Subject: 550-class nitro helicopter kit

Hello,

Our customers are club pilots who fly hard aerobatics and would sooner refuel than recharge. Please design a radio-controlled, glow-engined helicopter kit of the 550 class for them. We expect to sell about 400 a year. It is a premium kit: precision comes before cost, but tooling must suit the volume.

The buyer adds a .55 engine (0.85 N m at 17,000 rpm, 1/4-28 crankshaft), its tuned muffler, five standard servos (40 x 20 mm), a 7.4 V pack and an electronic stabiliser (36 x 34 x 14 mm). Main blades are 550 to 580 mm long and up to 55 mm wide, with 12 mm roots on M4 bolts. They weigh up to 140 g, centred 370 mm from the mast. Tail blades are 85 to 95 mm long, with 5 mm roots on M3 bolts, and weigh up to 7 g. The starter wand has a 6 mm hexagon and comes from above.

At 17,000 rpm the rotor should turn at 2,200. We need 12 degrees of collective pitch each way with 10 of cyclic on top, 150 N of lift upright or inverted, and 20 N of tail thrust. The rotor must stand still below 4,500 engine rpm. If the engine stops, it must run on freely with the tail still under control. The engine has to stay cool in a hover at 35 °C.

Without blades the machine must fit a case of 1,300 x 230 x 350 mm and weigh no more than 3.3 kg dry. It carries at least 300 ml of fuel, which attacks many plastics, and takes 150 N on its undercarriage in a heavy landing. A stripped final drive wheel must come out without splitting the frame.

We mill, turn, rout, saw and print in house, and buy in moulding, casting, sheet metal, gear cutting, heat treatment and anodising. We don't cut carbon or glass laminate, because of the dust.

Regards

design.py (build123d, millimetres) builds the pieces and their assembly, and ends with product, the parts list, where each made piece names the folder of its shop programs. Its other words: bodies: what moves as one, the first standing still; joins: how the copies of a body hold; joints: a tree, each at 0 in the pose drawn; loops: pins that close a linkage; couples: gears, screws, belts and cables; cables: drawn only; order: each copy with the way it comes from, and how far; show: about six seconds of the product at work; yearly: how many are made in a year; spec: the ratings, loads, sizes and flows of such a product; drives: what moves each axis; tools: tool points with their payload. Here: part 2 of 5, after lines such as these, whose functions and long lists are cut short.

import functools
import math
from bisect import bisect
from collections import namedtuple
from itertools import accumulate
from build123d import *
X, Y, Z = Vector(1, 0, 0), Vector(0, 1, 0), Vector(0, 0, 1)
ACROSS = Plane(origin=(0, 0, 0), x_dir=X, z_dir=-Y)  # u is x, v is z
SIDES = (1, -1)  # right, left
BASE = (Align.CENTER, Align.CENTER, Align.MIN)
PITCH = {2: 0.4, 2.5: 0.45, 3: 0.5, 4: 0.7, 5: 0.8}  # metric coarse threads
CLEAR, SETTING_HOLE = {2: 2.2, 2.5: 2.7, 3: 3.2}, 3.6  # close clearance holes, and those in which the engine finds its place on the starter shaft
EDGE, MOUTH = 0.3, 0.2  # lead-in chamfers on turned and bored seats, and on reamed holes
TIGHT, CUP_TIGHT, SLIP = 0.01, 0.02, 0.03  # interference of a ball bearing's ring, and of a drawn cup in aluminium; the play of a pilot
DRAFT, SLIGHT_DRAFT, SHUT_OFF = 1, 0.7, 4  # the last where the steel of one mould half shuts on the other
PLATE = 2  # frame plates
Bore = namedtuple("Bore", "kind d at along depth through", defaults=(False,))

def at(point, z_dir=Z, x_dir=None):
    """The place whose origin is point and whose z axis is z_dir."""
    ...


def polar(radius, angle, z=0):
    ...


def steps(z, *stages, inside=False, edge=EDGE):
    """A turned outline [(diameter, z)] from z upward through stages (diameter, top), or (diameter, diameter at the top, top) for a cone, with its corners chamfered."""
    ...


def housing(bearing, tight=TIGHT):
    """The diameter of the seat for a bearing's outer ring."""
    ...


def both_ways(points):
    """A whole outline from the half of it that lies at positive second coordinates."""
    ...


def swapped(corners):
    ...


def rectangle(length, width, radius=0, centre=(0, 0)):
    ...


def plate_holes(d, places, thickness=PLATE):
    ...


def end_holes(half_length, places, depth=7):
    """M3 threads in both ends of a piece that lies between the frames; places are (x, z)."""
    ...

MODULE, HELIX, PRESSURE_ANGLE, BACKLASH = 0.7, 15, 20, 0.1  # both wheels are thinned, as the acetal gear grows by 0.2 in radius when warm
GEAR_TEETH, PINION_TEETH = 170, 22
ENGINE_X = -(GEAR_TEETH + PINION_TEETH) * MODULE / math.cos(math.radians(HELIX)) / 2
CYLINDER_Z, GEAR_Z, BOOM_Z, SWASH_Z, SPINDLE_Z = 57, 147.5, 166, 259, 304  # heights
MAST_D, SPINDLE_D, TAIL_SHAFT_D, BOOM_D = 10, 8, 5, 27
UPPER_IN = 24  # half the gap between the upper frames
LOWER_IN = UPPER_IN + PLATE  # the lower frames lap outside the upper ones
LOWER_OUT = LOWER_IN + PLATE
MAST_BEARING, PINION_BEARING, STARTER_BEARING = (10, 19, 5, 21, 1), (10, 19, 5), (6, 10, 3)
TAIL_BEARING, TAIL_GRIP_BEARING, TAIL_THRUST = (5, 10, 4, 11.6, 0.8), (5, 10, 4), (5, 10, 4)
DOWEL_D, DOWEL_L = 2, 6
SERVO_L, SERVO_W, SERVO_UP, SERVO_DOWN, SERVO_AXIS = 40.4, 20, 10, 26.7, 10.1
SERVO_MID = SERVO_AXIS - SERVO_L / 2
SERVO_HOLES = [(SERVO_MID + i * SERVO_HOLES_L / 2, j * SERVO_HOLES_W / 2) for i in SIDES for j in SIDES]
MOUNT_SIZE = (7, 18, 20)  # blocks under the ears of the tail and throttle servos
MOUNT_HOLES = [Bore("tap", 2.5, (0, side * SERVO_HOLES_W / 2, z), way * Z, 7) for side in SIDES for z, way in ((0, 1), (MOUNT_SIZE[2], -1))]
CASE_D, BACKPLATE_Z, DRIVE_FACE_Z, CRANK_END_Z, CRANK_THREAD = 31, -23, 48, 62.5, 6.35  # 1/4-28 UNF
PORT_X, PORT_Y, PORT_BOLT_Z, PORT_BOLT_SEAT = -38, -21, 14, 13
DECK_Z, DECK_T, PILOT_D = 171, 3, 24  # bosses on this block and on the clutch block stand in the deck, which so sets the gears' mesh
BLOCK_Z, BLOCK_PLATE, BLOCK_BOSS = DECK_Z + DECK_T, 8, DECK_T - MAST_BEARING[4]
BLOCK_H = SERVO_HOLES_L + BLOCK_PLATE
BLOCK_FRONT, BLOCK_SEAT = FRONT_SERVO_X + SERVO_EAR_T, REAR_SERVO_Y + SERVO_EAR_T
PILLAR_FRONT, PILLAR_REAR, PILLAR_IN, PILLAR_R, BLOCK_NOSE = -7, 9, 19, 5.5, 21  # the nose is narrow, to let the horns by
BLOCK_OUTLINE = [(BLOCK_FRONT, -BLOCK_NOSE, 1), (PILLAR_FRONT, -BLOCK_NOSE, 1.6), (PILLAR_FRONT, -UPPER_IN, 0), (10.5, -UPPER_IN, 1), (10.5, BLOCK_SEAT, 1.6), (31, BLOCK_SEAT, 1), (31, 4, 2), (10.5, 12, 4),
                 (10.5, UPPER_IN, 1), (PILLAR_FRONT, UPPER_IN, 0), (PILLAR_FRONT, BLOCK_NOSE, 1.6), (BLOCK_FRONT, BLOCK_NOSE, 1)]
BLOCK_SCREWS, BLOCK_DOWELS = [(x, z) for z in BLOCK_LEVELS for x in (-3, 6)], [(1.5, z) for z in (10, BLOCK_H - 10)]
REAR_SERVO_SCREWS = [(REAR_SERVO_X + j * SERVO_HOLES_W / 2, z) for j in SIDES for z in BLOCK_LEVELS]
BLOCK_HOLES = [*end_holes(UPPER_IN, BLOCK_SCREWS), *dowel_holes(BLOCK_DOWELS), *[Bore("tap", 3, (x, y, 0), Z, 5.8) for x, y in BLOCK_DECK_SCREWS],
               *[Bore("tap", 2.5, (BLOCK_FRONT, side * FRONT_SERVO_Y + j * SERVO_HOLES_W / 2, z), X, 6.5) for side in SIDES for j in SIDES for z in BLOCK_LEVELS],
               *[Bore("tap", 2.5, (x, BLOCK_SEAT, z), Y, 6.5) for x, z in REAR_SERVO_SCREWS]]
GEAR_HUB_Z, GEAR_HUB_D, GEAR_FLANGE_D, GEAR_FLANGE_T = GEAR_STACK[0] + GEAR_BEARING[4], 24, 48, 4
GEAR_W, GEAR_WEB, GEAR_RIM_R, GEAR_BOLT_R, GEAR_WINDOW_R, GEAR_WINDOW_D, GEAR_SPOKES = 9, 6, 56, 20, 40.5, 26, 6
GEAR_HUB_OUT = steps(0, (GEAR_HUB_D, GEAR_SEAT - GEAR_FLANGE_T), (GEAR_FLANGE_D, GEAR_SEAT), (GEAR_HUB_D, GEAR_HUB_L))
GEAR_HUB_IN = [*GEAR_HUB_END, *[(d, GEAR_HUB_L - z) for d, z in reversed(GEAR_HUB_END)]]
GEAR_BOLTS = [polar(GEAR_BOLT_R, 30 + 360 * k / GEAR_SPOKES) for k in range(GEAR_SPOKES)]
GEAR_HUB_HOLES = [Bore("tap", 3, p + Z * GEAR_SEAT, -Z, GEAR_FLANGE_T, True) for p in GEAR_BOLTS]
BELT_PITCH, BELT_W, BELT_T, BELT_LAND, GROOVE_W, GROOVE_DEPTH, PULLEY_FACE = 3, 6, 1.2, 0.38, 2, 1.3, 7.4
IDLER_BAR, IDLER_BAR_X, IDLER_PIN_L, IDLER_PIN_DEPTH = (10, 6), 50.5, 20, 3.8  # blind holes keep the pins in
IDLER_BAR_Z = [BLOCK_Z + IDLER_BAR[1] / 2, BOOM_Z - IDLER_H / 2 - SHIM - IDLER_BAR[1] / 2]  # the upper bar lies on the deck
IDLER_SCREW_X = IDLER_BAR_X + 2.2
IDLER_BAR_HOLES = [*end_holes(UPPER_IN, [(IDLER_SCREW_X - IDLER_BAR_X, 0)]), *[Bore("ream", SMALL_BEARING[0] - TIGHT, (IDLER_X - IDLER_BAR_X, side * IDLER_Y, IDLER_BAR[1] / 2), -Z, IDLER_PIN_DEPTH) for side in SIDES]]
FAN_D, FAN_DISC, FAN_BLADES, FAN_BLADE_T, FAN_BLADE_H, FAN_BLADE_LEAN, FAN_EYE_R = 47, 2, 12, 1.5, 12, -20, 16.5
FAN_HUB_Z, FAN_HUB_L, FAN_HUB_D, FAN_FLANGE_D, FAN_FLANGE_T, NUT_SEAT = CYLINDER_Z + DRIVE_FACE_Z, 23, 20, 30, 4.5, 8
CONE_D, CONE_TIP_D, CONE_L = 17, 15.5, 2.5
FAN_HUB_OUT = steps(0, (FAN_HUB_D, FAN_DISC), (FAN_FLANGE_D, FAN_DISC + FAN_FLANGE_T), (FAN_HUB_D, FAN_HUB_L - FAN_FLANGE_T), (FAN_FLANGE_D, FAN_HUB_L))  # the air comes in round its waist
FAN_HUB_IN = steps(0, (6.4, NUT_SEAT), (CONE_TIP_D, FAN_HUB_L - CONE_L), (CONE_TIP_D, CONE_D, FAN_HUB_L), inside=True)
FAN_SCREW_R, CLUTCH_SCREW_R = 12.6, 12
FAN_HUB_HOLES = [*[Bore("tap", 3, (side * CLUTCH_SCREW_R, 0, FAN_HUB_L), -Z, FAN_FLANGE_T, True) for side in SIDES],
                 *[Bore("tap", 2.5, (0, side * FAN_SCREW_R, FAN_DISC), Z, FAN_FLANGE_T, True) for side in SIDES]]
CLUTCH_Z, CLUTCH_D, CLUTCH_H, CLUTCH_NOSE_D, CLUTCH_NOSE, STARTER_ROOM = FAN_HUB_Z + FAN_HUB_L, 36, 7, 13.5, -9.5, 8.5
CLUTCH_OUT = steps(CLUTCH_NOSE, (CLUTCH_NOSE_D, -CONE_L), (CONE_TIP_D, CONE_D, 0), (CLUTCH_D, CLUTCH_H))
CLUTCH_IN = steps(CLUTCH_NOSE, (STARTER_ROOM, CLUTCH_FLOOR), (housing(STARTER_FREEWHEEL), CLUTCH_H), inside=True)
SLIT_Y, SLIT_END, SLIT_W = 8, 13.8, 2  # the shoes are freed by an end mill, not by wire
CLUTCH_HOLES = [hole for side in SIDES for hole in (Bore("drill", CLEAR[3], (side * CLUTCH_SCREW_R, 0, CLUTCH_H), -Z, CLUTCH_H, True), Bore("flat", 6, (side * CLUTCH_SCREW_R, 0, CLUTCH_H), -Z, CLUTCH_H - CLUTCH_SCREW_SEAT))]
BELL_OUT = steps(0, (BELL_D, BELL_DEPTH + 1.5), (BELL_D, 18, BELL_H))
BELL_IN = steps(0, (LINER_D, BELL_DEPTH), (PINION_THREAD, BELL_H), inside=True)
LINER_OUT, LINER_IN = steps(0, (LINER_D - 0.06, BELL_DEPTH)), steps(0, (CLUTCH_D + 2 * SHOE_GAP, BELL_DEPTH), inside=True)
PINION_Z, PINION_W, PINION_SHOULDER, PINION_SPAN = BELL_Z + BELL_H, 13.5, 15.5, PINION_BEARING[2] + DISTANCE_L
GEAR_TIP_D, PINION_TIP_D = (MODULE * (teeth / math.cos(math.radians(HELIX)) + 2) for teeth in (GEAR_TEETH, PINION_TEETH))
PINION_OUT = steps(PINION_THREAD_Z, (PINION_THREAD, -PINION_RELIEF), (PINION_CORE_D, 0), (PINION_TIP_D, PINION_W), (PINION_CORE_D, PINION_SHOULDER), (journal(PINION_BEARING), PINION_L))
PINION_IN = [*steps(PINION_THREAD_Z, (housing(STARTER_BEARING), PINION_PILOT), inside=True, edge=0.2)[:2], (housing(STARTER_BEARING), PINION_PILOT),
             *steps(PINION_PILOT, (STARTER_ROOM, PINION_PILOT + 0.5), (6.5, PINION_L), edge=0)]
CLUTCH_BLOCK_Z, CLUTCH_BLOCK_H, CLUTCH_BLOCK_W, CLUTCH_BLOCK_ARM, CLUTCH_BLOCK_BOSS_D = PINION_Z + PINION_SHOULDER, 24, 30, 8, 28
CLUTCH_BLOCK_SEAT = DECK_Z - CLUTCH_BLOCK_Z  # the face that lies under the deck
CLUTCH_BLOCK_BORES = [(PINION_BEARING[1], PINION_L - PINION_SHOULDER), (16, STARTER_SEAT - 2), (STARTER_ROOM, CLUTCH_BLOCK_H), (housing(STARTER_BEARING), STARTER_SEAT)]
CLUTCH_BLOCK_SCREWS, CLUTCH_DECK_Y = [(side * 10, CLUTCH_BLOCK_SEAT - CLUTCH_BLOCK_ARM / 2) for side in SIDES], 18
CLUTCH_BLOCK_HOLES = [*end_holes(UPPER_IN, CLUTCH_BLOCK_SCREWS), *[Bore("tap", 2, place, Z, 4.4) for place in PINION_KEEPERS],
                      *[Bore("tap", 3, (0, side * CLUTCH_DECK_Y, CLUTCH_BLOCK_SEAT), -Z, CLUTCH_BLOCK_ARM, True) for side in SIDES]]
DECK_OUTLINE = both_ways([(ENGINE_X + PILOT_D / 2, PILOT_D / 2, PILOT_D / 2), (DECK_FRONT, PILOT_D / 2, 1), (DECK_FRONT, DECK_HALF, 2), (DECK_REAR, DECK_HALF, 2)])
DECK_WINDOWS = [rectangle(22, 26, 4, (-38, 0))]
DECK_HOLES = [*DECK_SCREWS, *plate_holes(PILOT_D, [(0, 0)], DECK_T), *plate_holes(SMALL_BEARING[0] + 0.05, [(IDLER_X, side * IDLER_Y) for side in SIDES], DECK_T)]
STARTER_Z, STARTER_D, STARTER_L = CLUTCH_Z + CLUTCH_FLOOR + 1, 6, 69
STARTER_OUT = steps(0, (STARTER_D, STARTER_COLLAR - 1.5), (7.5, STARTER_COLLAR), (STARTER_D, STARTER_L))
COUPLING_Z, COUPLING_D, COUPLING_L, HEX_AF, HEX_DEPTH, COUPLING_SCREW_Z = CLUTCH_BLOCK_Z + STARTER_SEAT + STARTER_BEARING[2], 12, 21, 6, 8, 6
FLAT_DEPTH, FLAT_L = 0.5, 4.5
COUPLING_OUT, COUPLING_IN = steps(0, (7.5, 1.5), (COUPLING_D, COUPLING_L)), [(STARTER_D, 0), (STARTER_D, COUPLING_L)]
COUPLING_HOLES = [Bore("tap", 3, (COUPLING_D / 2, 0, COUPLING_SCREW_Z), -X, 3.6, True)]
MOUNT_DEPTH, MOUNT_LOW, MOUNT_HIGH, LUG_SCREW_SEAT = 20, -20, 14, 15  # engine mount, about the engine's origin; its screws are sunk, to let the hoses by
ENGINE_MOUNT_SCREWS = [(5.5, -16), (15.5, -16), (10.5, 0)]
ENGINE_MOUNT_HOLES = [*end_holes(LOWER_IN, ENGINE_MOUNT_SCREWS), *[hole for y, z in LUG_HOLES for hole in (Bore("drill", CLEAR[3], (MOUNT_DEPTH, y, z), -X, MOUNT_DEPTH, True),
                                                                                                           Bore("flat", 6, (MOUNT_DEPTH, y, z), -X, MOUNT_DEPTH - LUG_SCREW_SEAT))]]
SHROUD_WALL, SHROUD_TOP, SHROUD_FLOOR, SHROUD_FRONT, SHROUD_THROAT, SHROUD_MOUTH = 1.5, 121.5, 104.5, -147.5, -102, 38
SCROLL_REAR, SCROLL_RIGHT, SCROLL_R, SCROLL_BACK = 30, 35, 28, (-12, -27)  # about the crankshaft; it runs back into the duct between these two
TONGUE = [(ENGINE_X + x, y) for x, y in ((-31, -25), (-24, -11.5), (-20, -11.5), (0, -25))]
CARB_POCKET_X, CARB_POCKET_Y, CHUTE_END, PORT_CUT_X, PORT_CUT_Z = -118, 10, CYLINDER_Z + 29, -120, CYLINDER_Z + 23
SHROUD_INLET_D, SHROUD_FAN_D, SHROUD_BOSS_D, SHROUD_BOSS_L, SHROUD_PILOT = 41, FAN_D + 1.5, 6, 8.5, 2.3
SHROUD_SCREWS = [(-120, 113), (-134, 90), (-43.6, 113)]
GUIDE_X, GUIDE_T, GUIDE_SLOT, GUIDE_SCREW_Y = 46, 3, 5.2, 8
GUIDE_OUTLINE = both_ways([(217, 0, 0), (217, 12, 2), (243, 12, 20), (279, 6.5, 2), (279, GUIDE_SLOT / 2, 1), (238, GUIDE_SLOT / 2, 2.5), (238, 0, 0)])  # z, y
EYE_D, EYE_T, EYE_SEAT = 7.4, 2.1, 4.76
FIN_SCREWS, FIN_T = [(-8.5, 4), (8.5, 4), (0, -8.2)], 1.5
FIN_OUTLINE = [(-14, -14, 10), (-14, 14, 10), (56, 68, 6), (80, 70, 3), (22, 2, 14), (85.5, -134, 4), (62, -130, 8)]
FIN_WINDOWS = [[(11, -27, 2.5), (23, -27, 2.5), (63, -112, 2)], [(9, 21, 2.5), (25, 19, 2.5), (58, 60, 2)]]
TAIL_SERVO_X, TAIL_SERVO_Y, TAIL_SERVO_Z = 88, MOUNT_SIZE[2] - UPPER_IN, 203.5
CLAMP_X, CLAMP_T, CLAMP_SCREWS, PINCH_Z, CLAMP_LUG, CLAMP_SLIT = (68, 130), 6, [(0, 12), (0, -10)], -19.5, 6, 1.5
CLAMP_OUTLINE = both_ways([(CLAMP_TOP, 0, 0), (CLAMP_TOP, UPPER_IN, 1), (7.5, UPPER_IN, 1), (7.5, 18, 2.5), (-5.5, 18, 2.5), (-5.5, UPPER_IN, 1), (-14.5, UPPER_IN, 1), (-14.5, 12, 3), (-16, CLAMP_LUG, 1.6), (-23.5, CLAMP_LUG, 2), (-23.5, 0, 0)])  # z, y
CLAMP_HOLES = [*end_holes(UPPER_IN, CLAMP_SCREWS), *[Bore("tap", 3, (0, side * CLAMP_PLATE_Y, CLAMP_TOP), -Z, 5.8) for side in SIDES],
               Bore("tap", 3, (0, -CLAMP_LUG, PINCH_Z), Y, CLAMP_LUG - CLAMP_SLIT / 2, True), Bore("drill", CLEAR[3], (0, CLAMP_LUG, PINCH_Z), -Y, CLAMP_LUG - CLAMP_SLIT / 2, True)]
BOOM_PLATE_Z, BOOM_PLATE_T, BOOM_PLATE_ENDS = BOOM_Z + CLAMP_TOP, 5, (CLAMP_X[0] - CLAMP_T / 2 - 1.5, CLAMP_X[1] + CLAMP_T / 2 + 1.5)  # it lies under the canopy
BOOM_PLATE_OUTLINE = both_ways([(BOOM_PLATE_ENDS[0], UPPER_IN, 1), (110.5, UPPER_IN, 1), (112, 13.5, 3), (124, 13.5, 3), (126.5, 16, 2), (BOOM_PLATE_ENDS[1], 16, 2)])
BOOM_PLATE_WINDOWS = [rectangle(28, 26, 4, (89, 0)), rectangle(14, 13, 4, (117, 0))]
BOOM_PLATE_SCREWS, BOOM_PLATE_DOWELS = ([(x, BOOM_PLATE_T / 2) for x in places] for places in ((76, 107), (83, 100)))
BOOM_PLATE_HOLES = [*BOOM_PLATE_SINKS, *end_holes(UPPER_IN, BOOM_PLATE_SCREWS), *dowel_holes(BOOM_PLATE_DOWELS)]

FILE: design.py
# ---------------------------------------------------------------- landing gear
SKID_Y, SKID_Z, SKID_D, SKID_WALL, SKID_REAR, SKID_BEND_X, SKID_BEND_R, SKID_ANGLE, SKID_TOE, SKID_ROLL = 97, 6, 6, 1, 82, -184, 30, 25, 17, 7
SKID_RUN = SKID_REAR - SKID_BEND_X
SKID_TOE_WAY = Vector(-math.cos(math.radians(SKID_ANGLE)), 0, math.sin(math.radians(SKID_ANGLE)))
SKID_KNEE = Vector(-SKID_RUN - SKID_BEND_R * SKID_TOE_WAY.Z, 0, SKID_BEND_R * (1 + SKID_TOE_WAY.X))
SKID_TIP = SKID_KNEE + SKID_TOE_WAY * SKID_TOE
BOW_X, BOW_SWEEP, BOW_W, BOW_T, BOW_TOP, BOW_FLAT, BOW_KNEE, FOOT_D, FOOT_L, BOW_SCREW_Y = (-158, 60), 11.5, 20, 5.2, 38, 30, 50, 12, 22, 11
BOW_PLAN = both_ways([(-BOW_W / 2, 0), (-BOW_W / 2, BOW_FLAT), (-BOW_SWEEP - 8.5, SKID_Y - 7), (-BOW_SWEEP - FOOT_L / 2, SKID_Y - 5), (-BOW_SWEEP - FOOT_L / 2, SKID_Y + 8),
                      (-BOW_SWEEP + FOOT_L / 2, SKID_Y + 8), (-BOW_SWEEP + FOOT_L / 2, SKID_Y - 5), (-BOW_SWEEP + 9.5, SKID_Y - 7), (BOW_W / 2, BOW_FLAT), (BOW_W / 2, 0)])
FOOT_TAPER, FOOT_RIB_W, FOOT_RIB_TOP, INSERT = 0.5, 8, SKID_Z + 7.1, (4, 4)  # the rib takes the set screw's insert
FOOT_CORE = [(SKID_D - 0.2 - FOOT_TAPER, 0), (SKID_D - 0.2, FOOT_L)]  # the feet are thickest at their heels, which so touch the ground 42 behind the centre of gravity with a full tank
BOW_HOLES = [*[Bore("drill", SKID_D + 0.1, (-BOW_SWEEP - FOOT_L / 2, side * SKID_Y, SKID_Z), X, FOOT_L, True) for side in SIDES],
             *[Bore("drill", CLEAR[3], (0, side * BOW_SCREW_Y, BOW_TOP), -Z, BOW_T + 0.5, True) for side in SIDES], *[Bore("drill", INSERT[0], (-BOW_SWEEP, side * SKID_Y, FOOT_RIB_TOP), -Z, 5.2, True) for side in SIDES]]

# ---------------------------------------------------------------- frames, trays and tank
LONG_BAR, SHORT_BAR, GUIDE_BAR, GUIDE_BAR_PITCH = (8, 8), (8, 6), (15, 6), 8  # the guide's bar has two threads in each end, so that it can't turn
LONG_BAR_HOLES = [*end_holes(LOWER_IN, [(0, 0)]), *[Bore("tap", 3, (0, side * BOW_SCREW_Y, LONG_BAR[1] / 2), -Z, LONG_BAR[1], True) for side in SIDES]]
SHORT_BAR_HOLES = [*end_holes(UPPER_IN, [(0, 0)]), *[Bore("tap", 2.5, (0, side * GUIDE_SCREW_Y, SHORT_BAR[1] / 2), -Z, SHORT_BAR[1], True) for side in SIDES]]
GUIDE_BAR_HOLES = [*end_holes(UPPER_IN, [(side * GUIDE_BAR_PITCH / 2, 0) for side in SIDES]), *[Bore("tap", 2.5, (0, side * GUIDE_SCREW_Y, GUIDE_BAR[1] / 2), -Z, GUIDE_BAR[1], True) for side in SIDES]]
FRONT_POST, REAR_POST = (-176, 92), (GUIDE_X + GUIDE_T / 2 + GUIDE_BAR[1] / 2, 222)
GUIDE_BAR_Z = REAR_POST[1] + GUIDE_BAR_PITCH / 2
BOW_BARS, BATTERY_BARS = [(x, BOW_TOP + LONG_BAR[1] / 2) for x in BOW_X], [(-218, FRONT_POST[1]), FRONT_POST]
RADIO_BARS, REAR_BAR = [(-131, 173), (-99, 173)], (92, 147)
BATTERY_TRAY, RADIO_TRAY = (-196, 72, 48), (-115, 48, 46)  # middle, length, width
BATTERY_TRAY_Z, RADIO_TRAY_Z = FRONT_POST[1] + LONG_BAR[1] / 2, RADIO_BARS[0][1] + SHORT_BAR[1] / 2
BATTERY_TRAY_HOLES = [Bore("sink", 3, (x - BATTERY_TRAY[0], side * BOW_SCREW_Y, 2.5), -Z, 2.5, True) for x, z in BATTERY_BARS for side in SIDES]
RADIO_TRAY_HOLES = [Bore("sink", 2.5, (x - RADIO_TRAY[0], side * GUIDE_SCREW_Y, 2.5), -Z, 2.5, True) for x, z in RADIO_BARS for side in SIDES]
TRAY_T = 2.5
BATTERY, CONTROLLER, RECEIVER, SWITCH, TAPE, STRAP_W = (72, 34, 18), (36, 34, 14), (24, 20, 7), (22, 14, 9), 1, 16
RECEIVER_AT, SWITCH_AT, PICKUP_AT = (-154, LOWER_OUT, 100), (-57, LOWER_OUT, 129.5), (68, 0, 52.7)
PLUG, BATTERY_PLUG, PLUG_PITCH, PLUG_DEPTH, PLUGS, PLUG_X = (7.8, 2.6, 14), (10.2, 5.2, 13), 3.3, 7, 9, 12
CLIP, CLIP_EYE, CLIP_RISE = 10, (5.4, 4.4), 6.5  # cable clips: the base, the opening, and how far its middle stands off the frame
CLIPS = [(44, -LOWER_IN, 174.5), (-45, -LOWER_IN, 174.5), (-62, -LOWER_OUT, 129.5), (-120, LOWER_OUT, 126.5)]
THROTTLE_X, THROTTLE_Y, THROTTLE_Z = -28, MOUNT_SIZE[2] - LOWER_IN, 95
TANK, TANK_AT, TANK_R, TANK_EDGE_R, TANK_WALL, TANK_STEP = (111, 47, 90), (41.5, 0, 92), 12, 11, 1.2, (-23.5, 8)  # it steps down under the mast, and holds 345 ml
TANK_PEG_X, TANK_PEG_Z, PEG_D, PEG_END = 32, -10, 8.2, 29.5
TANK_PEGS = [(TANK_AT[0] + side * TANK_PEG_X, TANK_AT[2] + TANK_PEG_Z) for side in SIDES]
NECK_D, NECK_Z, NECK_L, NIPPLE_D, NIPPLE_L, NIPPLE_Y = 18, -28, 8, 3.5, 8, 3.5
NECK_BORE = Bore("drill", NECK_D - 2 * TANK_WALL, (-TANK[0] / 2 - NECK_L, 0, NECK_Z), X, NECK_L + 4, True)  # the neck is blown thick, and bored for the bung
TANK_GROMMET, CANOPY_GROMMET = (12, 8, PLATE, 17, 2.5), (8, 5, 1, 12, 1.8)  # hole, bore, panel, flange diameter and thickness
UPPER_FIXINGS = {"mast block": [*[(x, BLOCK_Z + z) for x, z in BLOCK_SCREWS], (IDLER_SCREW_X, IDLER_BAR_Z[0])],
                 "boom root": [*[(x, BOOM_PLATE_Z + z) for x, z in BOOM_PLATE_SCREWS], (CLAMP_X[0], BOOM_Z + CLAMP_SCREWS[0][1]), *[(CLAMP_X[1], BOOM_Z + z) for x, z in CLAMP_SCREWS]],
                 "guide": [(REAR_POST[0], REAR_POST[1] + GUIDE_BAR_PITCH)], "clutch stack": [(ENGINE_X + x, CLUTCH_BLOCK_Z + z) for x, z in CLUTCH_BLOCK_SCREWS[1:]]}
# The main gear's guards share a screw with the clutch block and one with the lower idler bar, on each side.
GUARD_SCREWS = [(ENGINE_X + CLUTCH_BLOCK_SCREWS[0][0], CLUTCH_BLOCK_Z + CLUTCH_BLOCK_SCREWS[0][1]), (IDLER_SCREW_X, IDLER_BAR_Z[1])]
GUARD_R, GUARD_WALL, GUARD_LOW, GUARD_TOP, GUARD_FOOT, GUARD_ENDS = 64.5, 1.5, 139, 154.9, 2, (-63.5, 61)  # the top passes under the rear screw's head
UPPER_SCREWS = [place for places in UPPER_FIXINGS.values() for place in places]
DOWELS = [*[(x, BLOCK_Z + z) for x, z in BLOCK_DOWELS], *[(x, BOOM_PLATE_Z + z) for x, z in BOOM_PLATE_DOWELS]]
LOWER_SCREWS = [*BOW_BARS, BATTERY_BARS[0]]
ENGINE_SCREWS = [(ENGINE_X + x, CYLINDER_Z + z) for x, z in ENGINE_MOUNT_SCREWS]
LAP_SCREWS = [*RADIO_BARS, REAR_BAR, (CLAMP_X[0], BOOM_Z + CLAMP_SCREWS[1][1])]
TAIL_SERVO_SCREWS = [(TAIL_SERVO_X + u, TAIL_SERVO_Z + v) for u, v in SERVO_HOLES]
THROTTLE_SCREWS = [(THROTTLE_X + v, THROTTLE_Z - u) for u, v in SERVO_HOLES]
PINCH_ACCESS = (CLAMP_X[0], BOOM_Z + PINCH_Z)
# With the mast drawn out, the main gear leaves sideways between the upper and the lower frame, and its hub through the lower frame's notch.
GEAR_GATE, HUB_GATE, HUB_GATE_Z = 63, GEAR_HUB_D / 2 + 0.5, 101
UPPER_OUTLINE = [(-138, 153, 6), (-64, 153, 6), (-60, 156, 4), (-28, 156, 4), (-20, 171, 4), (31, 171, 4), (42, 154.2, 4), (GEAR_GATE, 154.2, 2), (GEAR_GATE, 140, 4), (100, 140, 6), (113, 151.5, 8),
                 (133.5, 151.5, 3), (133.5, 184, 4), (113, 187, 4), (107, 219, 4), (62, 219, 4), (56, 234.5, 4), (-34, 234.5, 10), (-78, 182, 16), (-138, 181, 6)]
UPPER_WINDOWS = [[(-24, 176.3, 3), (-7.5, 176.3, 3), (-7.5, 219, 3), (-24, 219, 3)],  # the front servos' horns
                 [(10.5, 181, 2), (33.5, 181, 2), (33.5, 224.5, 2), (10.5, 224.5, 2)],  # the rear servo
                 rectangle(SERVO_L + 2, SERVO_W + 2.4, 2, (TAIL_SERVO_X + SERVO_MID, TAIL_SERVO_Z)),  # the tail servo
                 [(-60, 185, 3), (-33, 183, 4), (-33, 218, 3)], [(78, 160, 4), (120, 161, 4), (120, 176, 4), (78, 176, 4)], [(-126, 159, 2.5), (-104, 159, 2.5), (-104, 167, 2.5), (-126, 167, 2.5)]]
LOWER_OUTLINE = [(-168, 38.5, 4), (-146, 38.5, 4), (-138, 28, 6), (12, 28, 6), (21, 38.5, 4), (72, 38.5, 14), (100, 62, 14), (100, 154, 6), (76, 161, 6), (GEAR_GATE, 161, 3), (GEAR_GATE, 137, 5),
                 (HUB_GATE, 137, 3), (HUB_GATE, HUB_GATE_Z, 5), (-HUB_GATE, HUB_GATE_Z, 5), (-HUB_GATE, 137, 3), (-79, 137, 8),
                 (-94, 179, 5), (-138, 179, 8), (-168, 108, 14), (-226, 100, 5), (-226, 85, 5), (-194, 76, 14)]
LOWER_WINDOWS = [[(-127, 37, 5), (-74, 37, 5), (-74, SHROUD_FLOOR - 1, 3), (-48, SHROUD_FLOOR - 1, 2), (-48, SHROUD_TOP + 1, 2), (-100, SHROUD_TOP + 1, 2), (-100, 98, 5), (-127, 98, 5)],  # exhaust, carburettor and scroll
                 [(-39.2, 83.7, 2), (-16.8, 83.7, 2), (-16.8, 126.5, 2), (-39.2, 126.5, 2)],  # the throttle servo
                 [(24, 56, 8), (59, 56, 8), (59, 118, 8), (24, 118, 8)],  # the fuel level
                 [(-49.5, 53, 4), (-12, 46, 4), (-12, 73, 4), (-49.5, 73, 4)],  # the hoses
                 rectangle(24, 26, 5, (79, 116)), [(67, 47, 3), (88, 66, 3), (67, 68, 3)],
                 [(-142, 132, 3), (-88, 132, 3), (-100, 166, 3), (-129, 166, 3)], [(-180, 78, 3), (-160, 52, 3), (-146, 52, 3), (-146, 86, 3), (-168, 84, 3)]]
UPPER_HOLES = [*plate_holes(CLEAR[3], [*UPPER_SCREWS, *LAP_SCREWS, *GUARD_SCREWS, REAR_POST]), *plate_holes(DOWEL_D + 0.05, DOWELS), *plate_holes(CLEAR[2.5], TAIL_SERVO_SCREWS),
               *plate_holes(CLEAR[2.5], [(x, BLOCK_Z + z) for x, z in REAR_SERVO_SCREWS]), *plate_holes(6, [PINCH_ACCESS])]  # these two for hexagon keys
LOWER_HOLES = [*plate_holes(CLEAR[3], [*LOWER_SCREWS, *LAP_SCREWS, *SHROUD_SCREWS, FRONT_POST]), *plate_holes(SETTING_HOLE, ENGINE_SCREWS), *plate_holes(CLEAR[2.5], THROTTLE_SCREWS), *plate_holes(6, [PINCH_ACCESS]),
               *plate_holes(TANK_GROMMET[0], TANK_PEGS)]
GUIDE_HOLES = plate_holes(CLEAR[2.5], [(side * GUIDE_SCREW_Y, GUIDE_BAR_Z) for side in SIDES], GUIDE_T)
FIN_HOLES = [*plate_holes(CLEAR[2.5], FIN_SCREWS, FIN_T), *plate_holes(TAIL_BEARING[1] + 0.5, [(0, 0)], FIN_T)]
BATTERY_TRAY_WINDOWS = [*[rectangle(STRAP_W + 4, 4, 1.9, (0, side * (BATTERY[1] / 2 + 1.9))) for side in SIDES], rectangle(24, 18, 4)]
RADIO_TRAY_WINDOWS = [rectangle(16, 20, 4)]
BUNG_L, BUNG_CAP, BUNG_SQUEEZE = 12, 2, 2  # it is squeezed by 11%, and swells again behind the neck
BUNG_D = NECK_BORE.d + BUNG_SQUEEZE
BUNG_OUT = [(BUNG_D - 3, 0), (BUNG_D - 0.2, 1.5), (BUNG_D, BUNG_L), (NECK_D + 2, BUNG_L), (NECK_D + 2, BUNG_L + BUNG_CAP)]
BUNG_HOLES = plate_holes(NIPPLE_D - 0.3, [(0, side * NIPPLE_Y) for side in SIDES], BUNG_L + BUNG_CAP)
NIPPLE_SEAT, NIPPLE_BORE, BARB_D, BARB_TIP, BARB_L = BUNG_L + BUNG_CAP, 2.2, 4.2, 3.1, 2.5
NIPPLE_OUT = steps(-2 - BARB_L, (BARB_TIP, BARB_D, -2), (NIPPLE_D, NIPPLE_SEAT), (5, NIPPLE_SEAT + 1.5), (NIPPLE_D, NIPPLE_SEAT + NIPPLE_L - BARB_L), (BARB_D, BARB_TIP, NIPPLE_SEAT + NIPPLE_L), edge=0)
NIPPLE_IN = [(NIPPLE_BORE, NIPPLE_OUT[0][1]), (NIPPLE_BORE, NIPPLE_OUT[-1][1])]

# ---------------------------------------------------------------- canopy
CANOPY_WALL = 1
# x, half width, bottom, top, fullness, height of the widest line
CANOPY_ROWS = [(-306, 4.5, 90, 100, 2, 95), (-297, 8.5, 85, 106, 2, 95), (-287, 14, 79, 114, 2, 95), (-268, 23, 71, 128, 2.1, 96), (-248, 31, 64, 142, 2.2, 98), (-219, 39, 57, 161, 2.3, 102),
               (-189, 45, 52, 181, 2.4, 108), (-144, 51, 48, 209, 2.5, 120), (-100, 55, 52, 233, 2.6, 138), (-55, 56.5, 66, 251, 2.8, 159), (-20, 56, 84, 259, 2.9, 172), (21, 53, 110, 263, 3, 183),
               (50, 48.5, 131, 264, 3, 192), (71, 42, 148, 263, 2.9, 203), (90, 35, 166, 261, 2.7, 217), (107, 27, 185, 258, 2.5, 227), (123, 19, 205, 255, 2.2, 234), (131, 13, 218, 252, 2.1, 238), (139, 6, 232, 248, 2, 240)]
CANOPY_TIP = 3
CANOPY_EDGE = [(-246, 30, 0), (-216, 62, 30), (-142, 72, 16), (-124, 94, 20), (-82, 114, 30), (-54, 158, 16), (42, 162, 30), (76, 186, 20), (92, 219, 12), (122, 226, 30), (150, 236, 0)]
CANOPY_OPENING = [(-37.5, 0, 0), (-37.5, 15, 45), (-25.5, 39, 7), (8, 32.5, 120), (44, 17, 80), (71, 0, 5)]
CANOPY_SEAM = 0.6  # the spine is slit behind the head, and a clip under it holds the two halves together by split studs
STUD_AT, STUD_Y, STUD_HOLE_D, STUD_BARB, STUD_NECK, STUD_HEAD, STUD_SLIT = Vector(80, 0, 260.3), 7, 4, 0.35, 2, 1.5, 1.2
STUD_D, STUD_L, STUD_BAR_T = 5.5, 5, 2
STARTER_HOLE_D, DIMPLE_D, DIMPLE_SLOPE = 19, 15, 35
FRONT_SEAT_Y, REAR_SEAT_Y, FRONT_POST_END, REAR_POST_END, POST_D, POST_PIN_D, POST_STUD = 37, 40, 45, 54.5, 8, 5.2, 8
POST_BEAD_D, POST_BEAD = 6, CANOPY_GROMMET[4] + 0.2  # the grommet snaps behind a bead
CANOPY_SEATS = [(*FRONT_POST, FRONT_SEAT_Y), (*REAR_POST, REAR_SEAT_Y)]
FRONT_POST_OUT, REAR_POST_OUT = (steps(-POST_STUD, (3, -1), (2.3, 0), (POST_D, seat - CANOPY_WALL - CANOPY_GROMMET[4] - frame), (POST_PIN_D, seat + POST_BEAD - frame),
                                       (POST_BEAD_D, POST_PIN_D, seat + POST_BEAD + 2.5 - frame), (POST_PIN_D, end - frame))
                                 for frame, seat, end in ((LOWER_OUT, FRONT_SEAT_Y, FRONT_POST_END), (LOWER_IN, REAR_SEAT_Y, REAR_POST_END)))
POST_HOLES = [Bore("drill", 2, (POST_D / 2, 0, 3), -X, POST_D, True)]  # for a tommy bar


# ================================================================ modelling helpers
def outline(corners):
    """A flat face through corners (u, v, radius)."""
    edges, ends = [], []
    for before, corner, after in zip(corners[-1:] + corners[:-1], corners, corners[1:] + corners[:1]):
        point, radius = Vector(*corner[:2]), corner[2] if len(corner) > 2 else 0
        back, on = (Vector(*before[:2]) - point).normalized(), (Vector(*after[:2]) - point).normalized()
        half = math.radians(back.get_angle(on)) / 2
        if half > math.pi / 2 - 1e-6:
            continue
        ends.append((point + back * radius / math.tan(half), point + on * radius / math.tan(half)))
        if radius:
            edges.append(Edge.make_three_point_arc(ends[-1][0], point + (back + on).normalized() * radius * (1 / math.sin(half) - 1), ends[-1][1]))
    edges += [Edge.make_line(a[1], b[0]) for a, b in zip(ends, ends[1:] + ends[:1]) if (a[1] - b[0]).length > 1e-6]
    face = Face(Wire(edges))
    return face if face.normal_at().Z > 0 else -face


def prism(corners, plane, low, high, mode=Mode.ADD):
    """Extrudes an outline on plane from low to high."""
    extrude(plane.offset(low) * outline(corners), amount=high - low, dir=plane.z_dir, mode=mode)


def block(x0, x1, y0, y1, z0, z1, mode=Mode.ADD):
    with Locations(((x0 + x1) / 2, (y0 + y1) / 2, (z0 + z1) / 2)):
        Box(abs(x1 - x0), abs(y1 - y0), abs(z1 - z0), mode=mode)


def cylinder(d, start, along, length, mode=Mode.ADD):
    with Locations(at(start, along)):
        Cylinder(d / 2, length, align=BASE, mode=mode)


def turned(outside, inside=None, place=Location(), mode=Mode.ADD):
    """Revolves an outline [(diameter, z)] about the z axis of place."""
    inside = inside or [(0, outside[0][1]), (0, outside[-1][1])]
    points = [(d / 2, z) for d, z in [*outside, *reversed(inside)]]
    points = [p for p, q in zip(points, points[1:] + points[:1]) if p != q]
    revolve(place * (Plane.XZ * outline(points)), Axis.Z.located(place), mode=mode)


def seat_bore(d, start, along, depth):
    """Cuts a seat with a lead-in at its mouth."""
    turned([(d + 2 * EDGE, 0), (d, EDGE), (d, depth)], place=at(start, along), mode=Mode.SUBTRACT)


def pilot(hole):
    """Diameter and full depth of the drill that goes first."""
    if hole.kind == "tap":
        return hole.d - PITCH[hole.d], hole.depth + 2 * PITCH[hole.d]
    return (round(hole.d - 0.2, 1), hole.depth + 0.6) if hole.kind == "ream" else (hole.d, hole.depth)


def drill(holes):
    """Cuts a list of holes; threads stand at their major diameter, and a blind hole ends in the drill's point."""
    for hole in holes:
        d, depth = pilot(hole)
        shape = [*([(hole.d + 2 * MOUTH, 0), (hole.d, MOUTH)] if hole.kind == "ream" else [(hole.d, 0)]), (hole.d, hole.depth)]
        if hole.kind == "sink":
            shape = [(2.24 * hole.d, 0), (CLEAR[hole.d], (2.24 * hole.d - CLEAR[hole.d]) / 2), (CLEAR[hole.d], hole.depth)]
        elif not hole.through and hole.kind != "flat":
            shape += [(d, hole.depth), (d, depth), (0, depth + 0.3 * d)]
        turned(shape, place=at(hole.at, hole.along), mode=Mode.SUBTRACT)


def lathe_piece(outside, inside=None, holes=()):
    with BuildPart() as piece:
        turned(outside, inside)
        drill(holes)
    return piece.part


def flat_piece(corners, thickness, windows=(), holes=()):
    with BuildPart() as piece:
        prism(corners, Plane.XY, 0, thickness)
        for window in windows:
            prism(window, Plane.XY, 0, thickness, Mode.SUBTRACT)
        drill(holes)
    return piece.part


def helical_teeth(teeth, hand, width):
    """The toothed body of a helical gear from z = 0 to width; at z = 0 a tooth lies on the x axis."""
    slant = math.radians(HELIX)
    radius, angle = teeth * MODULE / math.cos(slant) / 2, math.atan(math.tan(math.radians(PRESSURE_ANGLE)) / math.cos(slant))
    base, root, tip = radius * math.cos(angle), radius - 1.25 * MODULE, radius + MODULE
    involute = lambda a: math.tan(a) - a
    half = lambda r: math.degrees(math.pi / 2 / teeth - BACKLASH / 2 / radius + involute(angle) - involute(math.acos(min(base / r, 1))))
    flank, edges = (root, tip) if root > base else (root, base, radius, tip), []
    for k in range(teeth):
        middle = 360 * k / teeth
        rise, fall = ([polar(r, middle + way * half(r)) for r in flank] for way in (-1, 1))
        edges += [Edge.make_line(rise[-1], fall[-1]), Edge.make_line(fall[0], polar(root, middle + 360 / teeth - half(root)))]
        for points in (rise, fall):
            edges += [Edge.make_line(*points[:2]), *([Edge.make_three_point_arc(*points[1:])] if len(points) > 2 else [])]
    return Solid.extrude_linear_with_rotation(Face(Wire(edges)), (0, 0, 0), (0, 0, width), hand * math.degrees(width * math.tan(slant) / radius))


def belt_grooves(teeth, radius, low):
    """Cuts the round-bottomed grooves of a toothed pulley."""
    with BuildSketch(Plane.XY.offset(low)) as grooves:
        with PolarLocations(radius - GROOVE_DEPTH + GROOVE_W, teeth):
            SlotOverall(2 * GROOVE_W, GROOVE_W)
    extrude(grooves.sketch, amount=PULLEY_FACE, mode=Mode.SUBTRACT)


def link_eye(place):
    """The eye of a link, which snaps over a link ball."""
    with Locations(place):
        Cylinder(EYE_D / 2, EYE_T)
        Sphere(EYE_SEAT / 2, mode=Mode.SUBTRACT)


def section(x, half, low, high, power, mid):
    """The canopy's outline across x; power 2 is an ellipse, and more is fuller."""
    edges, turns = [], [k * math.pi / 400 for k in range(401)]
    for rise in (high - mid, low - mid):
        fine = [Vector(x, half * math.copysign(abs(math.cos(t)) ** (2 / power), math.cos(t)), mid + (rise * math.sin(t) ** (2 / power) if 0 < k < 400 else 0)) for k, t in enumerate(turns)]
        run = [0, *accumulate((b - a).length for a, b in zip(fine, fine[1:]))]
        spots = [(bisect(run, s := run[-1] * k / 16) - 1, s) for k in range(1, 16)]
        points = [fine[0], *(fine[i] + (fine[i + 1] - fine[i]) * ((s - run[i]) / (run[i + 1] - run[i])) for i, s in spots), fine[-1]]
        edges.append(Edge.make_spline(points, [Z * math.copysign(run[-1] / 16, way * rise) for way in SIDES], parameters=list(range(17)), scale=False))
    return Wire(edges)


def even(rows, count=40):
    """Rows at even steps, on curves that pass through the given ones and never overshoot them."""
    gaps = [math.hypot(b[0] - a[0], max(abs(v - u) for u, v in zip(a[1:4], b[1:4]))) for a, b in zip(rows, rows[1:])]
    rates = [[(v - u) / h for u, v in zip(a, b)] for a, b, h in zip(rows, rows[1:], gaps)]
    slopes = [rates[0], *([2 * p * q / (p + q) if p * q > 0 else 0 for p, q in zip(a, b)] for a, b in zip(rates, rates[1:])), rates[-1]]
    out = []
    for i in range(count):
        s, k = i * sum(gaps) / (count - 1), 0
        while k < len(gaps) - 1 and s > gaps[k]:
            s, k = s - gaps[k], k + 1
        t, h = s / gaps[k], gaps[k]
        out.append([(1 + 2 * t) * (1 - t) ** 2 * a + t * (1 - t) ** 2 * h * p + t * t * (3 - 2 * t) * b + t * t * (t - 1) * h * q for a, b, p, q in zip(rows[k], rows[k + 1], slopes[k], slopes[k + 1])])
    return out


@functools.cache
def canopy_body(wall=0):
    """The closed body from which the canopy is trimmed; with wall, the room inside it."""
    rows = [list(row) for row in CANOPY_ROWS]
    for row, way in ((rows[0], 1), (rows[-1], -1)):
        row[1:4] = CANOPY_TIP, row[5] - CANOPY_TIP, row[5] + CANOPY_TIP
    rows = even(rows)
    if wall:
        near = [(rows[max(k - 1, 0)], rows[min(k + 1, len(rows) - 1)]) for k in range(len(rows))]
        rows = [[row[0], *(row[i] + way * wall * math.hypot(1, (b[i] - a[i]) / (b[0] - a[0])) for i, way in ((1, -1), (2, 1), (3, -1))), *row[4:]] for row, (a, b) in zip(rows, near)]
    with BuildPart() as body:
        add(Solid.make_loft([section(*row) for row in rows]))
        if wall:
            block(rows[0][0] + wall, rows[-1][0] - wall, -100, 100, 0, 300, Mode.INTERSECT)
        spread, grown = math.tan(math.radians(DIMPLE_SLOPE)), 2 * wall * math.tan(math.radians(45 - DIMPLE_SLOPE / 2))
        for x, z, seat in CANOPY_SEATS:
            for side in SIDES:
                turned([(DIMPLE_D + grown, seat - wall), (DIMPLE_D + grown + 2 * spread * 16, seat - wall + 16)], place=at((x, 0, z), side * Y), mode=Mode.SUBTRACT)
    return body.part


# ================================================================ frame and body
def make_upper_frame():
    return flat_piece(UPPER_OUTLINE, PLATE, UPPER_WINDOWS, UPPER_HOLES)


def make_lower_frame():
    return flat_piece(LOWER_OUTLINE, PLATE, LOWER_WINDOWS, LOWER_HOLES)


def make_battery_tray():
    return flat_piece(rectangle(*BATTERY_TRAY[1:], 4), TRAY_T, BATTERY_TRAY_WINDOWS, BATTERY_TRAY_HOLES)


def make_radio_tray():
    return flat_piece(rectangle(*RADIO_TRAY[1:], 4), TRAY_T, RADIO_TRAY_WINDOWS, RADIO_TRAY_HOLES)


def make_deck():
    return flat_piece(DECK_OUTLINE, DECK_T, DECK_WINDOWS, DECK_HOLES)


def make_boom_plate():
    return flat_piece(BOOM_PLATE_OUTLINE, BOOM_PLATE_T, BOOM_PLATE_WINDOWS, BOOM_PLATE_HOLES)


def make_swash_guide():
    return flat_piece(swapped(GUIDE_OUTLINE), GUIDE_T, holes=GUIDE_HOLES)


def make_fin():
    return flat_piece(FIN_OUTLINE, FIN_T, FIN_WINDOWS, FIN_HOLES)


def cross_bar(size, half_length, holes):
    with BuildPart() as bar:
        Box(size[0], 2 * half_length, size[1])
        drill(holes)
    return bar.part


def make_long_bar():
    return cross_bar(LONG_BAR, LOWER_IN, LONG_BAR_HOLES)


def make_short_bar():
    return cross_bar(SHORT_BAR, UPPER_IN, SHORT_BAR_HOLES)


def make_guide_bar():
    return cross_bar(GUIDE_BAR, UPPER_IN, GUIDE_BAR_HOLES)


def make_idler_bar():
    return cross_bar(IDLER_BAR, UPPER_IN, IDLER_BAR_HOLES)


def make_servo_mount():
    with BuildPart() as mount:
        Box(*MOUNT_SIZE, align=BASE)
        drill(MOUNT_HOLES)
    return mount.part


def make_bearing_block():
    with BuildPart() as piece:
        prism(BLOCK_OUTLINE, Plane.XY, 0, BLOCK_H)
        block(BLOCK_FRONT, PILLAR_FRONT, -UPPER_IN, UPPER_IN, BLOCK_PLATE, BLOCK_H - BLOCK_PLATE, Mode.SUBTRACT)
        block(PILLAR_REAR, 40, -UPPER_IN, UPPER_IN, BLOCK_PLATE, BLOCK_H - BLOCK_PLATE, Mode.SUBTRACT)
        prism(rectangle(2 * PILLAR_IN, BLOCK_H - 2 * BLOCK_PLATE, PILLAR_R, (0, BLOCK_H / 2)), Plane.YZ, PILLAR_FRONT, PILLAR_REAR, Mode.SUBTRACT)
        cylinder(PILOT_D - SLIP, (0, 0, 0), -Z, BLOCK_BOSS)
        turned(steps(-BLOCK_BOSS, (housing(MAST_BEARING), BLOCK_H), inside=True), mode=Mode.SUBTRACT)
        drill(BLOCK_HOLES)
    return piece.part


def make_clutch_block():
    with BuildPart() as piece:
        prism(rectangle(CLUTCH_BLOCK_W, 2 * UPPER_IN, 1), Plane.XY, CLUTCH_BLOCK_SEAT - CLUTCH_BLOCK_ARM, CLUTCH_BLOCK_SEAT)
        Cylinder(CLUTCH_BLOCK_BOSS_D / 2, CLUTCH_BLOCK_SEAT, align=BASE)
        Cylinder((PILOT_D - SLIP) / 2, CLUTCH_BLOCK_H, align=BASE)
        (pinion, pinion_floor), (room, room_floor), (through, top), (starter, starter_floor) = CLUTCH_BLOCK_BORES
        seat_bore(pinion, (0, 0, 0), Z, pinion_floor)
        cylinder(room, (0, 0, 0), Z, room_floor, Mode.SUBTRACT)
        seat_bore(starter, Z * top, -Z, top - starter_floor)
        cylinder(through, (0, 0, 0), Z, top, Mode.SUBTRACT)
        drill(CLUTCH_BLOCK_HOLES)
    return piece.part

def make_engine_mount():
    with BuildPart() as mount:
        prism(rectangle(MOUNT_DEPTH, 2 * LOWER_IN, 1, (MOUNT_DEPTH / 2, 0)), Plane.XY, MOUNT_LOW, MOUNT_HIGH)
        cylinder(CASE_D + 1, (0, 0, MOUNT_LOW), Z, MOUNT_HIGH - MOUNT_LOW, Mode.SUBTRACT)
        drill(ENGINE_MOUNT_HOLES)
    return mount.part


def make_boom_clamp():
    with BuildPart() as clamp:
        prism(swapped(CLAMP_OUTLINE), Plane.YZ, -CLAMP_T / 2, CLAMP_T / 2)
        seat_bore(BOOM_D, X * CLAMP_T / 2, -X, CLAMP_T)
        block(-CLAMP_T, CLAMP_T, -CLAMP_SLIT / 2, CLAMP_SLIT / 2, -30, 0, Mode.SUBTRACT)
        drill(CLAMP_HOLES)
    return clamp.part


def bow_blank():
    """The landing bow as it is moulded, with draft toward -x and cored feet."""
    front, rear = -BOW_SWEEP - FOOT_L / 2, BOW_W / 2
    middle = BOW_TOP - BOW_T / 2
    slope = math.atan2(middle - SKID_Z, SKID_Y - BOW_KNEE)
    with BuildPart() as bow:
        straps = []
        for x in (front, rear):
            half = BOW_T / 2 + (x - LONG_BAR[0] / 4) * math.tan(math.radians(SLIGHT_DRAFT))
            edge = lambda way: [(SKID_Y + way * half * math.sin(slope), SKID_Z + way * half * math.cos(slope), 0), (BOW_KNEE + way * half * math.tan(slope / 2), middle + way * half, 45 + way * half)]
            right = [*edge(1)[::-1], *edge(-1)]
            straps.append(Plane.YZ.offset(x) * outline([*right, *[(-y, z, r) for y, z, r in reversed(right)]]))
        loft(straps, ruled=True)
        for side in SIDES:
            turned([(FOOT_D - FOOT_TAPER, front), (FOOT_D, front + FOOT_L)], place=at((0, side * SKID_Y, SKID_Z), X))
            loft([Plane.YZ.offset(x) * outline(rectangle(FOOT_RIB_W - less, 2 * (FOOT_RIB_TOP - SKID_Z - 4) + 0.2 - less, 1.5, (side * SKID_Y, SKID_Z + 4))) for x, less in ((front, FOOT_TAPER), (front + FOOT_L, 0))], ruled=True)
        prism(BOW_PLAN, Plane.XY, -1, BOW_TOP + 1, Mode.INTERSECT)
        for side in SIDES:
            turned(FOOT_CORE, place=at((front, side * SKID_Y, SKID_Z), X), mode=Mode.SUBTRACT)
    return bow.part


def make_landing_bow():
    with BuildPart() as bow:
        add(bow_blank())
        drill([hole._replace(at=Vector(hole.at) - hole.along * 0.3, depth=hole.depth + 0.3) for hole in BOW_HOLES])
    return bow.part


def make_skid():
    with BuildPart() as skid:
        with BuildLine() as path:
            Line((0, 0, 0), (-SKID_RUN, 0, 0))
            TangentArc((-SKID_RUN, 0, 0), SKID_KNEE, tangent=-X)
            Line(SKID_KNEE, SKID_TIP)
        with BuildSketch(Plane.YZ):
            Circle(SKID_D / 2)
            Circle(SKID_D / 2 - SKID_WALL, mode=Mode.SUBTRACT)
        sweep(path=path.wire())
    return skid.part


def make_canopy():
    room = canopy_body(CANOPY_WALL)
    with BuildPart() as canopy:
        add(canopy_body())
        add(room, mode=Mode.SUBTRACT)
        prism([*CANOPY_EDGE, (CANOPY_EDGE[-1][0], CANOPY_EDGE[0][1], 0)], ACROSS, -70, 70, Mode.SUBTRACT)
        prism(both_ways(CANOPY_OPENING), Plane.XY, 225, 280, Mode.SUBTRACT)
        block(0, CANOPY_EDGE[-1][0], -CANOPY_SEAM / 2, CANOPY_SEAM / 2, 200, 280, Mode.SUBTRACT)
        cylinder(STARTER_HOLE_D, (ENGINE_X, 0, 225), Z, 50, Mode.SUBTRACT)
        for side in SIDES:
            cylinder(STUD_HOLE_D, STUD_AT + side * Y * STUD_Y, Z, 5, Mode.SUBTRACT)
        for x, z, seat in CANOPY_SEATS:
            cylinder(CANOPY_GROMMET[0], (x, -70, z), Y, 140, Mode.SUBTRACT)
    return canopy.part


def make_canopy_clip():
    neck, head = STUD_HOLE_D - 0.2, STUD_HOLE_D + 2 * STUD_BARB
    with BuildPart() as clip:
        prism(rectangle(STUD_D + 2, 2 * STUD_Y + STUD_D + 2, STUD_D / 2), Plane.XY, -STUD_L - STUD_BAR_T, -STUD_L)
        for side in SIDES:
            turned([(STUD_D, -STUD_L), (STUD_D, 0), (neck, 0), (neck, STUD_NECK), (head, STUD_NECK + STUD_BARB), (head - STUD_HEAD, STUD_NECK + STUD_HEAD)], place=Pos(0, side * STUD_Y))
        block(-STUD_SLIT / 2, STUD_SLIT / 2, -2 * STUD_Y, 2 * STUD_Y, -STUD_L, STUD_NECK + STUD_HEAD, Mode.SUBTRACT)
    return clip.part


def make_front_post():
    return lathe_piece(FRONT_POST_OUT, holes=POST_HOLES)


def make_rear_post():
    return lathe_piece(REAR_POST_OUT, holes=POST_HOLES)


def tank_body(wall=0, neck=NECK_L):
    """The tank's outside; with wall, the room inside it."""
    length, width, height = (size / 2 - wall for size in TANK)
    step, ledge, radius = TANK_STEP[0] + wall, TANK_STEP[1] - wall, TANK_R - wall
    with BuildPart() as body:
        prism([(-length, -height, radius), (length, -height, radius), (length, height, radius), (step, height, radius), (step, ledge, TANK_R + wall), (-length, ledge, radius)], ACROSS, -width, width)
        fillet([edge for face in body.faces().filter_by(Axis.Y) for edge in face.edges()], TANK_EDGE_R - wall)
        cylinder(NECK_D - 2 * wall, (0, 0, NECK_Z), -X, TANK[0] / 2 + neck)
        for x in (TANK_PEG_X, -TANK_PEG_X):
            for side in SIDES:
                turned([(PEG_D + 0.6 - 2 * wall, TANK[1] / 2 - 2), (PEG_D - 2 * wall, PEG_END - 1.5), (PEG_D - 2 - wall, PEG_END - wall)], place=at((x, 0, TANK_PEG_Z), side * Y))
    return body.part


def make_tank():
    with BuildPart() as tank:
        add(tank_body())
        add(tank_body(TANK_WALL), mode=Mode.SUBTRACT)
    return tank.part


def make_bung():
    return lathe_piece(BUNG_OUT, holes=BUNG_HOLES)


def make_nipple():
    return lathe_piece(NIPPLE_OUT, NIPPLE_IN)


def shroud_body(wall=0):
    """The fan's scroll and its duct, solid; with wall, the room inside them."""
    front, throat, top, floor, mouth = SHROUD_FRONT + wall, SHROUD_THROAT - wall, SHROUD_TOP - wall, SHROUD_FLOOR + wall, SHROUD_MOUTH - wall
    half, rear, right = LOWER_IN - wall, ENGINE_X + SCROLL_REAR - wall, SCROLL_RIGHT - wall
    leaves, returns = (ENGINE_X + x + wall / 3 for x in SCROLL_BACK)
    with BuildPart() as body:
        prism([(rear + 1, floor, 0), (rear + 1, top, 0), (front, top, 20 - wall), (front, mouth, 0), (throat, mouth, 0), (throat, floor, 3 + wall)], ACROSS, -right - 1, right + 1)
        prism([(front - 1, -half, 0), (rear, -half, SCROLL_R - wall), (rear, right, half + right - SCROLL_R + wall), (leaves, right, 14 - wall), (returns, half, 4 + wall), (front - 1, half, 0)], Plane.XY, 0, top + 1, Mode.INTERSECT)
        block(CARB_POCKET_X - wall, ENGINE_X, -CARB_POCKET_Y - wall, CARB_POCKET_Y + wall, 0, floor, Mode.SUBTRACT)
    return body.part


def shroud_half(side):
    inside, port = LOWER_IN - SHROUD_WALL, ENGINE_X + PORT_X
    outside, room = shroud_body(), shroud_body(SHROUD_WALL)
    with BuildPart() as half:
        add(outside)
        cylinder(SHROUD_BOSS_D, (SHROUD_SCREWS[-1][0], 0, SHROUD_SCREWS[-1][1]), side * Y, LOWER_IN)  # the rear boss stands outside the scroll
        add(room, mode=Mode.SUBTRACT)
        prism(TONGUE, Plane.XY, SHROUD_FLOOR, SHROUD_TOP)
        cylinder(SHROUD_FAN_D, (ENGINE_X, 0, 0), Z, SHROUD_TOP - SHROUD_WALL, Mode.SUBTRACT)  # the fan comes in from below, on its engine
        cylinder(SHROUD_INLET_D, (ENGINE_X, 0, 0), Z, SHROUD_TOP, Mode.SUBTRACT)
        block(CARB_POCKET_X - 2 * SHROUD_WALL, SHROUD_THROAT, -inside, inside, 0, CHUTE_END, Mode.SUBTRACT)
        block(PORT_CUT_X, SHROUD_THROAT, -LOWER_IN, 0, 0, PORT_CUT_Z, Mode.SUBTRACT)  # for the muffler
        for way in SIDES:
            cylinder(6.5, (port, 0, CYLINDER_Z + way * PORT_BOLT_Z), Y, LOWER_IN, Mode.SUBTRACT)  # for its screws
        cylinder(12, (SHROUD_FRONT, 0, CYLINDER_Z), X, SHROUD_WALL, Mode.SUBTRACT)  # for the glow starter
        for x, z in SHROUD_SCREWS[:-1]:
            cylinder(SHROUD_BOSS_D, (x, side * LOWER_IN, z), -side * Y, SHROUD_BOSS_L)
        for x, z in SHROUD_SCREWS:
            cylinder(SHROUD_PILOT, (x, side * LOWER_IN, z), -side * Y, SHROUD_BOSS_L, Mode.SUBTRACT)
        block(SHROUD_FRONT - 1, 0, 0, -side * (SCROLL_RIGHT + 1), 0, SHROUD_TOP + 1, Mode.SUBTRACT)
    return half.part


def make_right_shroud():
    return shroud_half(1)


def make_left_shroud():
    return shroud_half(-1)


def gear_guard(side):
    """The cover round the main gear's rim on one side; its feet stand on the upper frame."""
    with BuildPart() as guard:
        cylinder(2 * (GUARD_R + GUARD_WALL), Z * GUARD_LOW, Z, GUARD_TOP - GUARD_LOW)
        block(-70, 70, side * LOWER_IN, -side * 70, GUARD_LOW, GUARD_TOP, Mode.SUBTRACT)
        for (x, z), end in zip(GUARD_SCREWS, GUARD_ENDS):
            block(x - math.copysign(4, x), end, side * LOWER_IN, side * (LOWER_IN + GUARD_FOOT), GUARD_LOW, z + 3.5)
        cylinder(2 * GUARD_R, Z * (GUARD_LOW + GUARD_WALL), Z, GUARD_TOP - GUARD_LOW - 2 * GUARD_WALL, Mode.SUBTRACT)
        drill([Bore("drill", CLEAR[3], (x, side * (LOWER_IN + GUARD_FOOT), z), -side * Y, GUARD_FOOT, True) for x, z in GUARD_SCREWS])
    return guard.part


def make_right_guard():
    return gear_guard(1)


def make_left_guard():
    return gear_guard(-1)


# ================================================================ drive
def make_fan_hub():
    return lathe_piece(FAN_HUB_OUT, FAN_HUB_IN, FAN_HUB_HOLES)


def make_fan():
    with BuildPart() as fan:
        Cylinder(FAN_D / 2, FAN_DISC, align=BASE)
        with BuildSketch(Plane.XY.offset(FAN_DISC)):
            with PolarLocations((FAN_EYE_R + FAN_D / 2) / 2, FAN_BLADES):
                Rectangle(FAN_D / 2 - FAN_EYE_R - 0.6, FAN_BLADE_T, rotation=FAN_BLADE_LEAN)
        extrude(amount=FAN_BLADE_H, taper=DRAFT)
        Cylinder(FAN_HUB_D / 2 + 0.05, FAN_DISC, align=BASE, mode=Mode.SUBTRACT)
        with Locations((0, FAN_SCREW_R), (0, -FAN_SCREW_R)):
            Cylinder(CLEAR[2.5] / 2, FAN_DISC, align=BASE, mode=Mode.SUBTRACT)
    return fan.part


def make_clutch():
    with BuildPart() as clutch:
        turned(CLUTCH_OUT, CLUTCH_IN)
        with BuildSketch():
            with Locations(*[(side * (SLIT_END - CLUTCH_D / 2), side * SLIT_Y) for side in SIDES]):
                SlotCenterToCenter(CLUTCH_D, SLIT_W)
        extrude(amount=CLUTCH_H, mode=Mode.SUBTRACT)
        with BuildSketch():  # the cone is clear of the shoes
            with Locations(*[(0, side * SLIT_Y) for side in SIDES]):
                Rectangle(CONE_D, SLIT_W)
        extrude(amount=-CONE_L, mode=Mode.SUBTRACT)
        drill(CLUTCH_HOLES)
    return clutch.part


def make_bell():
    return lathe_piece(BELL_OUT, BELL_IN)


def make_liner():
    return lathe_piece(LINER_OUT, LINER_IN)


def make_pinion():
    with BuildPart() as pinion:
        turned([p for p in PINION_OUT if p[0] < PINION_TIP_D - 1 and p[1] <= 0] + [p for p in PINION_OUT if p[0] < PINION_TIP_D - 1 and p[1] >= PINION_W])
        add(helical_teeth(PINION_TEETH, 1, PINION_W))
        turned(PINION_IN, mode=Mode.SUBTRACT)
    return pinion.part


def shaft_flat(d, z, side=X):
    """A flat on a shaft, for a set screw."""
    with Locations(at(side * (d / 2 - FLAT_DEPTH) + Z * z, side, Z)):
        Box(FLAT_L, d, d, align=BASE, mode=Mode.SUBTRACT)


def make_starter_shaft():
    with BuildPart() as shaft:
        turned(STARTER_OUT)
        shaft_flat(STARTER_D, COUPLING_Z + COUPLING_SCREW_Z - STARTER_Z)
    return shaft.part


def make_starter_coupling():
    with BuildPart() as coupling:
        turned(COUPLING_OUT, COUPLING_IN)
        with BuildSketch(Plane.XY.offset(COUPLING_L)):
            RegularPolygon(HEX_AF / 2 + 0.05, 6, major_radius=False)  # for a 6 mm starter wand
        extrude(amount=-HEX_DEPTH, mode=Mode.SUBTRACT)
        drill(COUPLING_HOLES)
    return coupling.part


def gear_room():
    """The main gear's recesses, and all that pierces its web."""
    recess = (GEAR_W - GEAR_WEB) / 2
    with BuildPart() as room:
        with Locations((0, 0, 0), (0, 0, GEAR_W - recess)):
            Cylinder(GEAR_RIM_R, recess, align=BASE)
        with PolarLocations(GEAR_WINDOW_R, GEAR_SPOKES):
            Cylinder(GEAR_WINDOW_D / 2, GEAR_W, align=BASE)
        with Locations(*GEAR_BOLTS):
            Cylinder(CLEAR[3] / 2, GEAR_W, align=BASE)
        Cylinder(GEAR_HUB_D / 2 + 0.025, GEAR_W, align=BASE)
    return room.part


def make_main_gear():
    room = gear_room()
    with BuildPart() as gear:
        add(helical_teeth(GEAR_TEETH, -1, GEAR_W))
        add(room, mode=Mode.SUBTRACT)
    return gear.part


def make_gear_hub():
    return lathe_piece(GEAR_HUB_OUT, GEAR_HUB_IN, GEAR_HUB_HOLES)


def bolt_flats(across, top):
    """Two flats, for a cross bolt's head and nut."""
    for side in SIDES:
        block(-across, across, side * across / 2, side * across, 0, top, Mode.SUBTRACT)
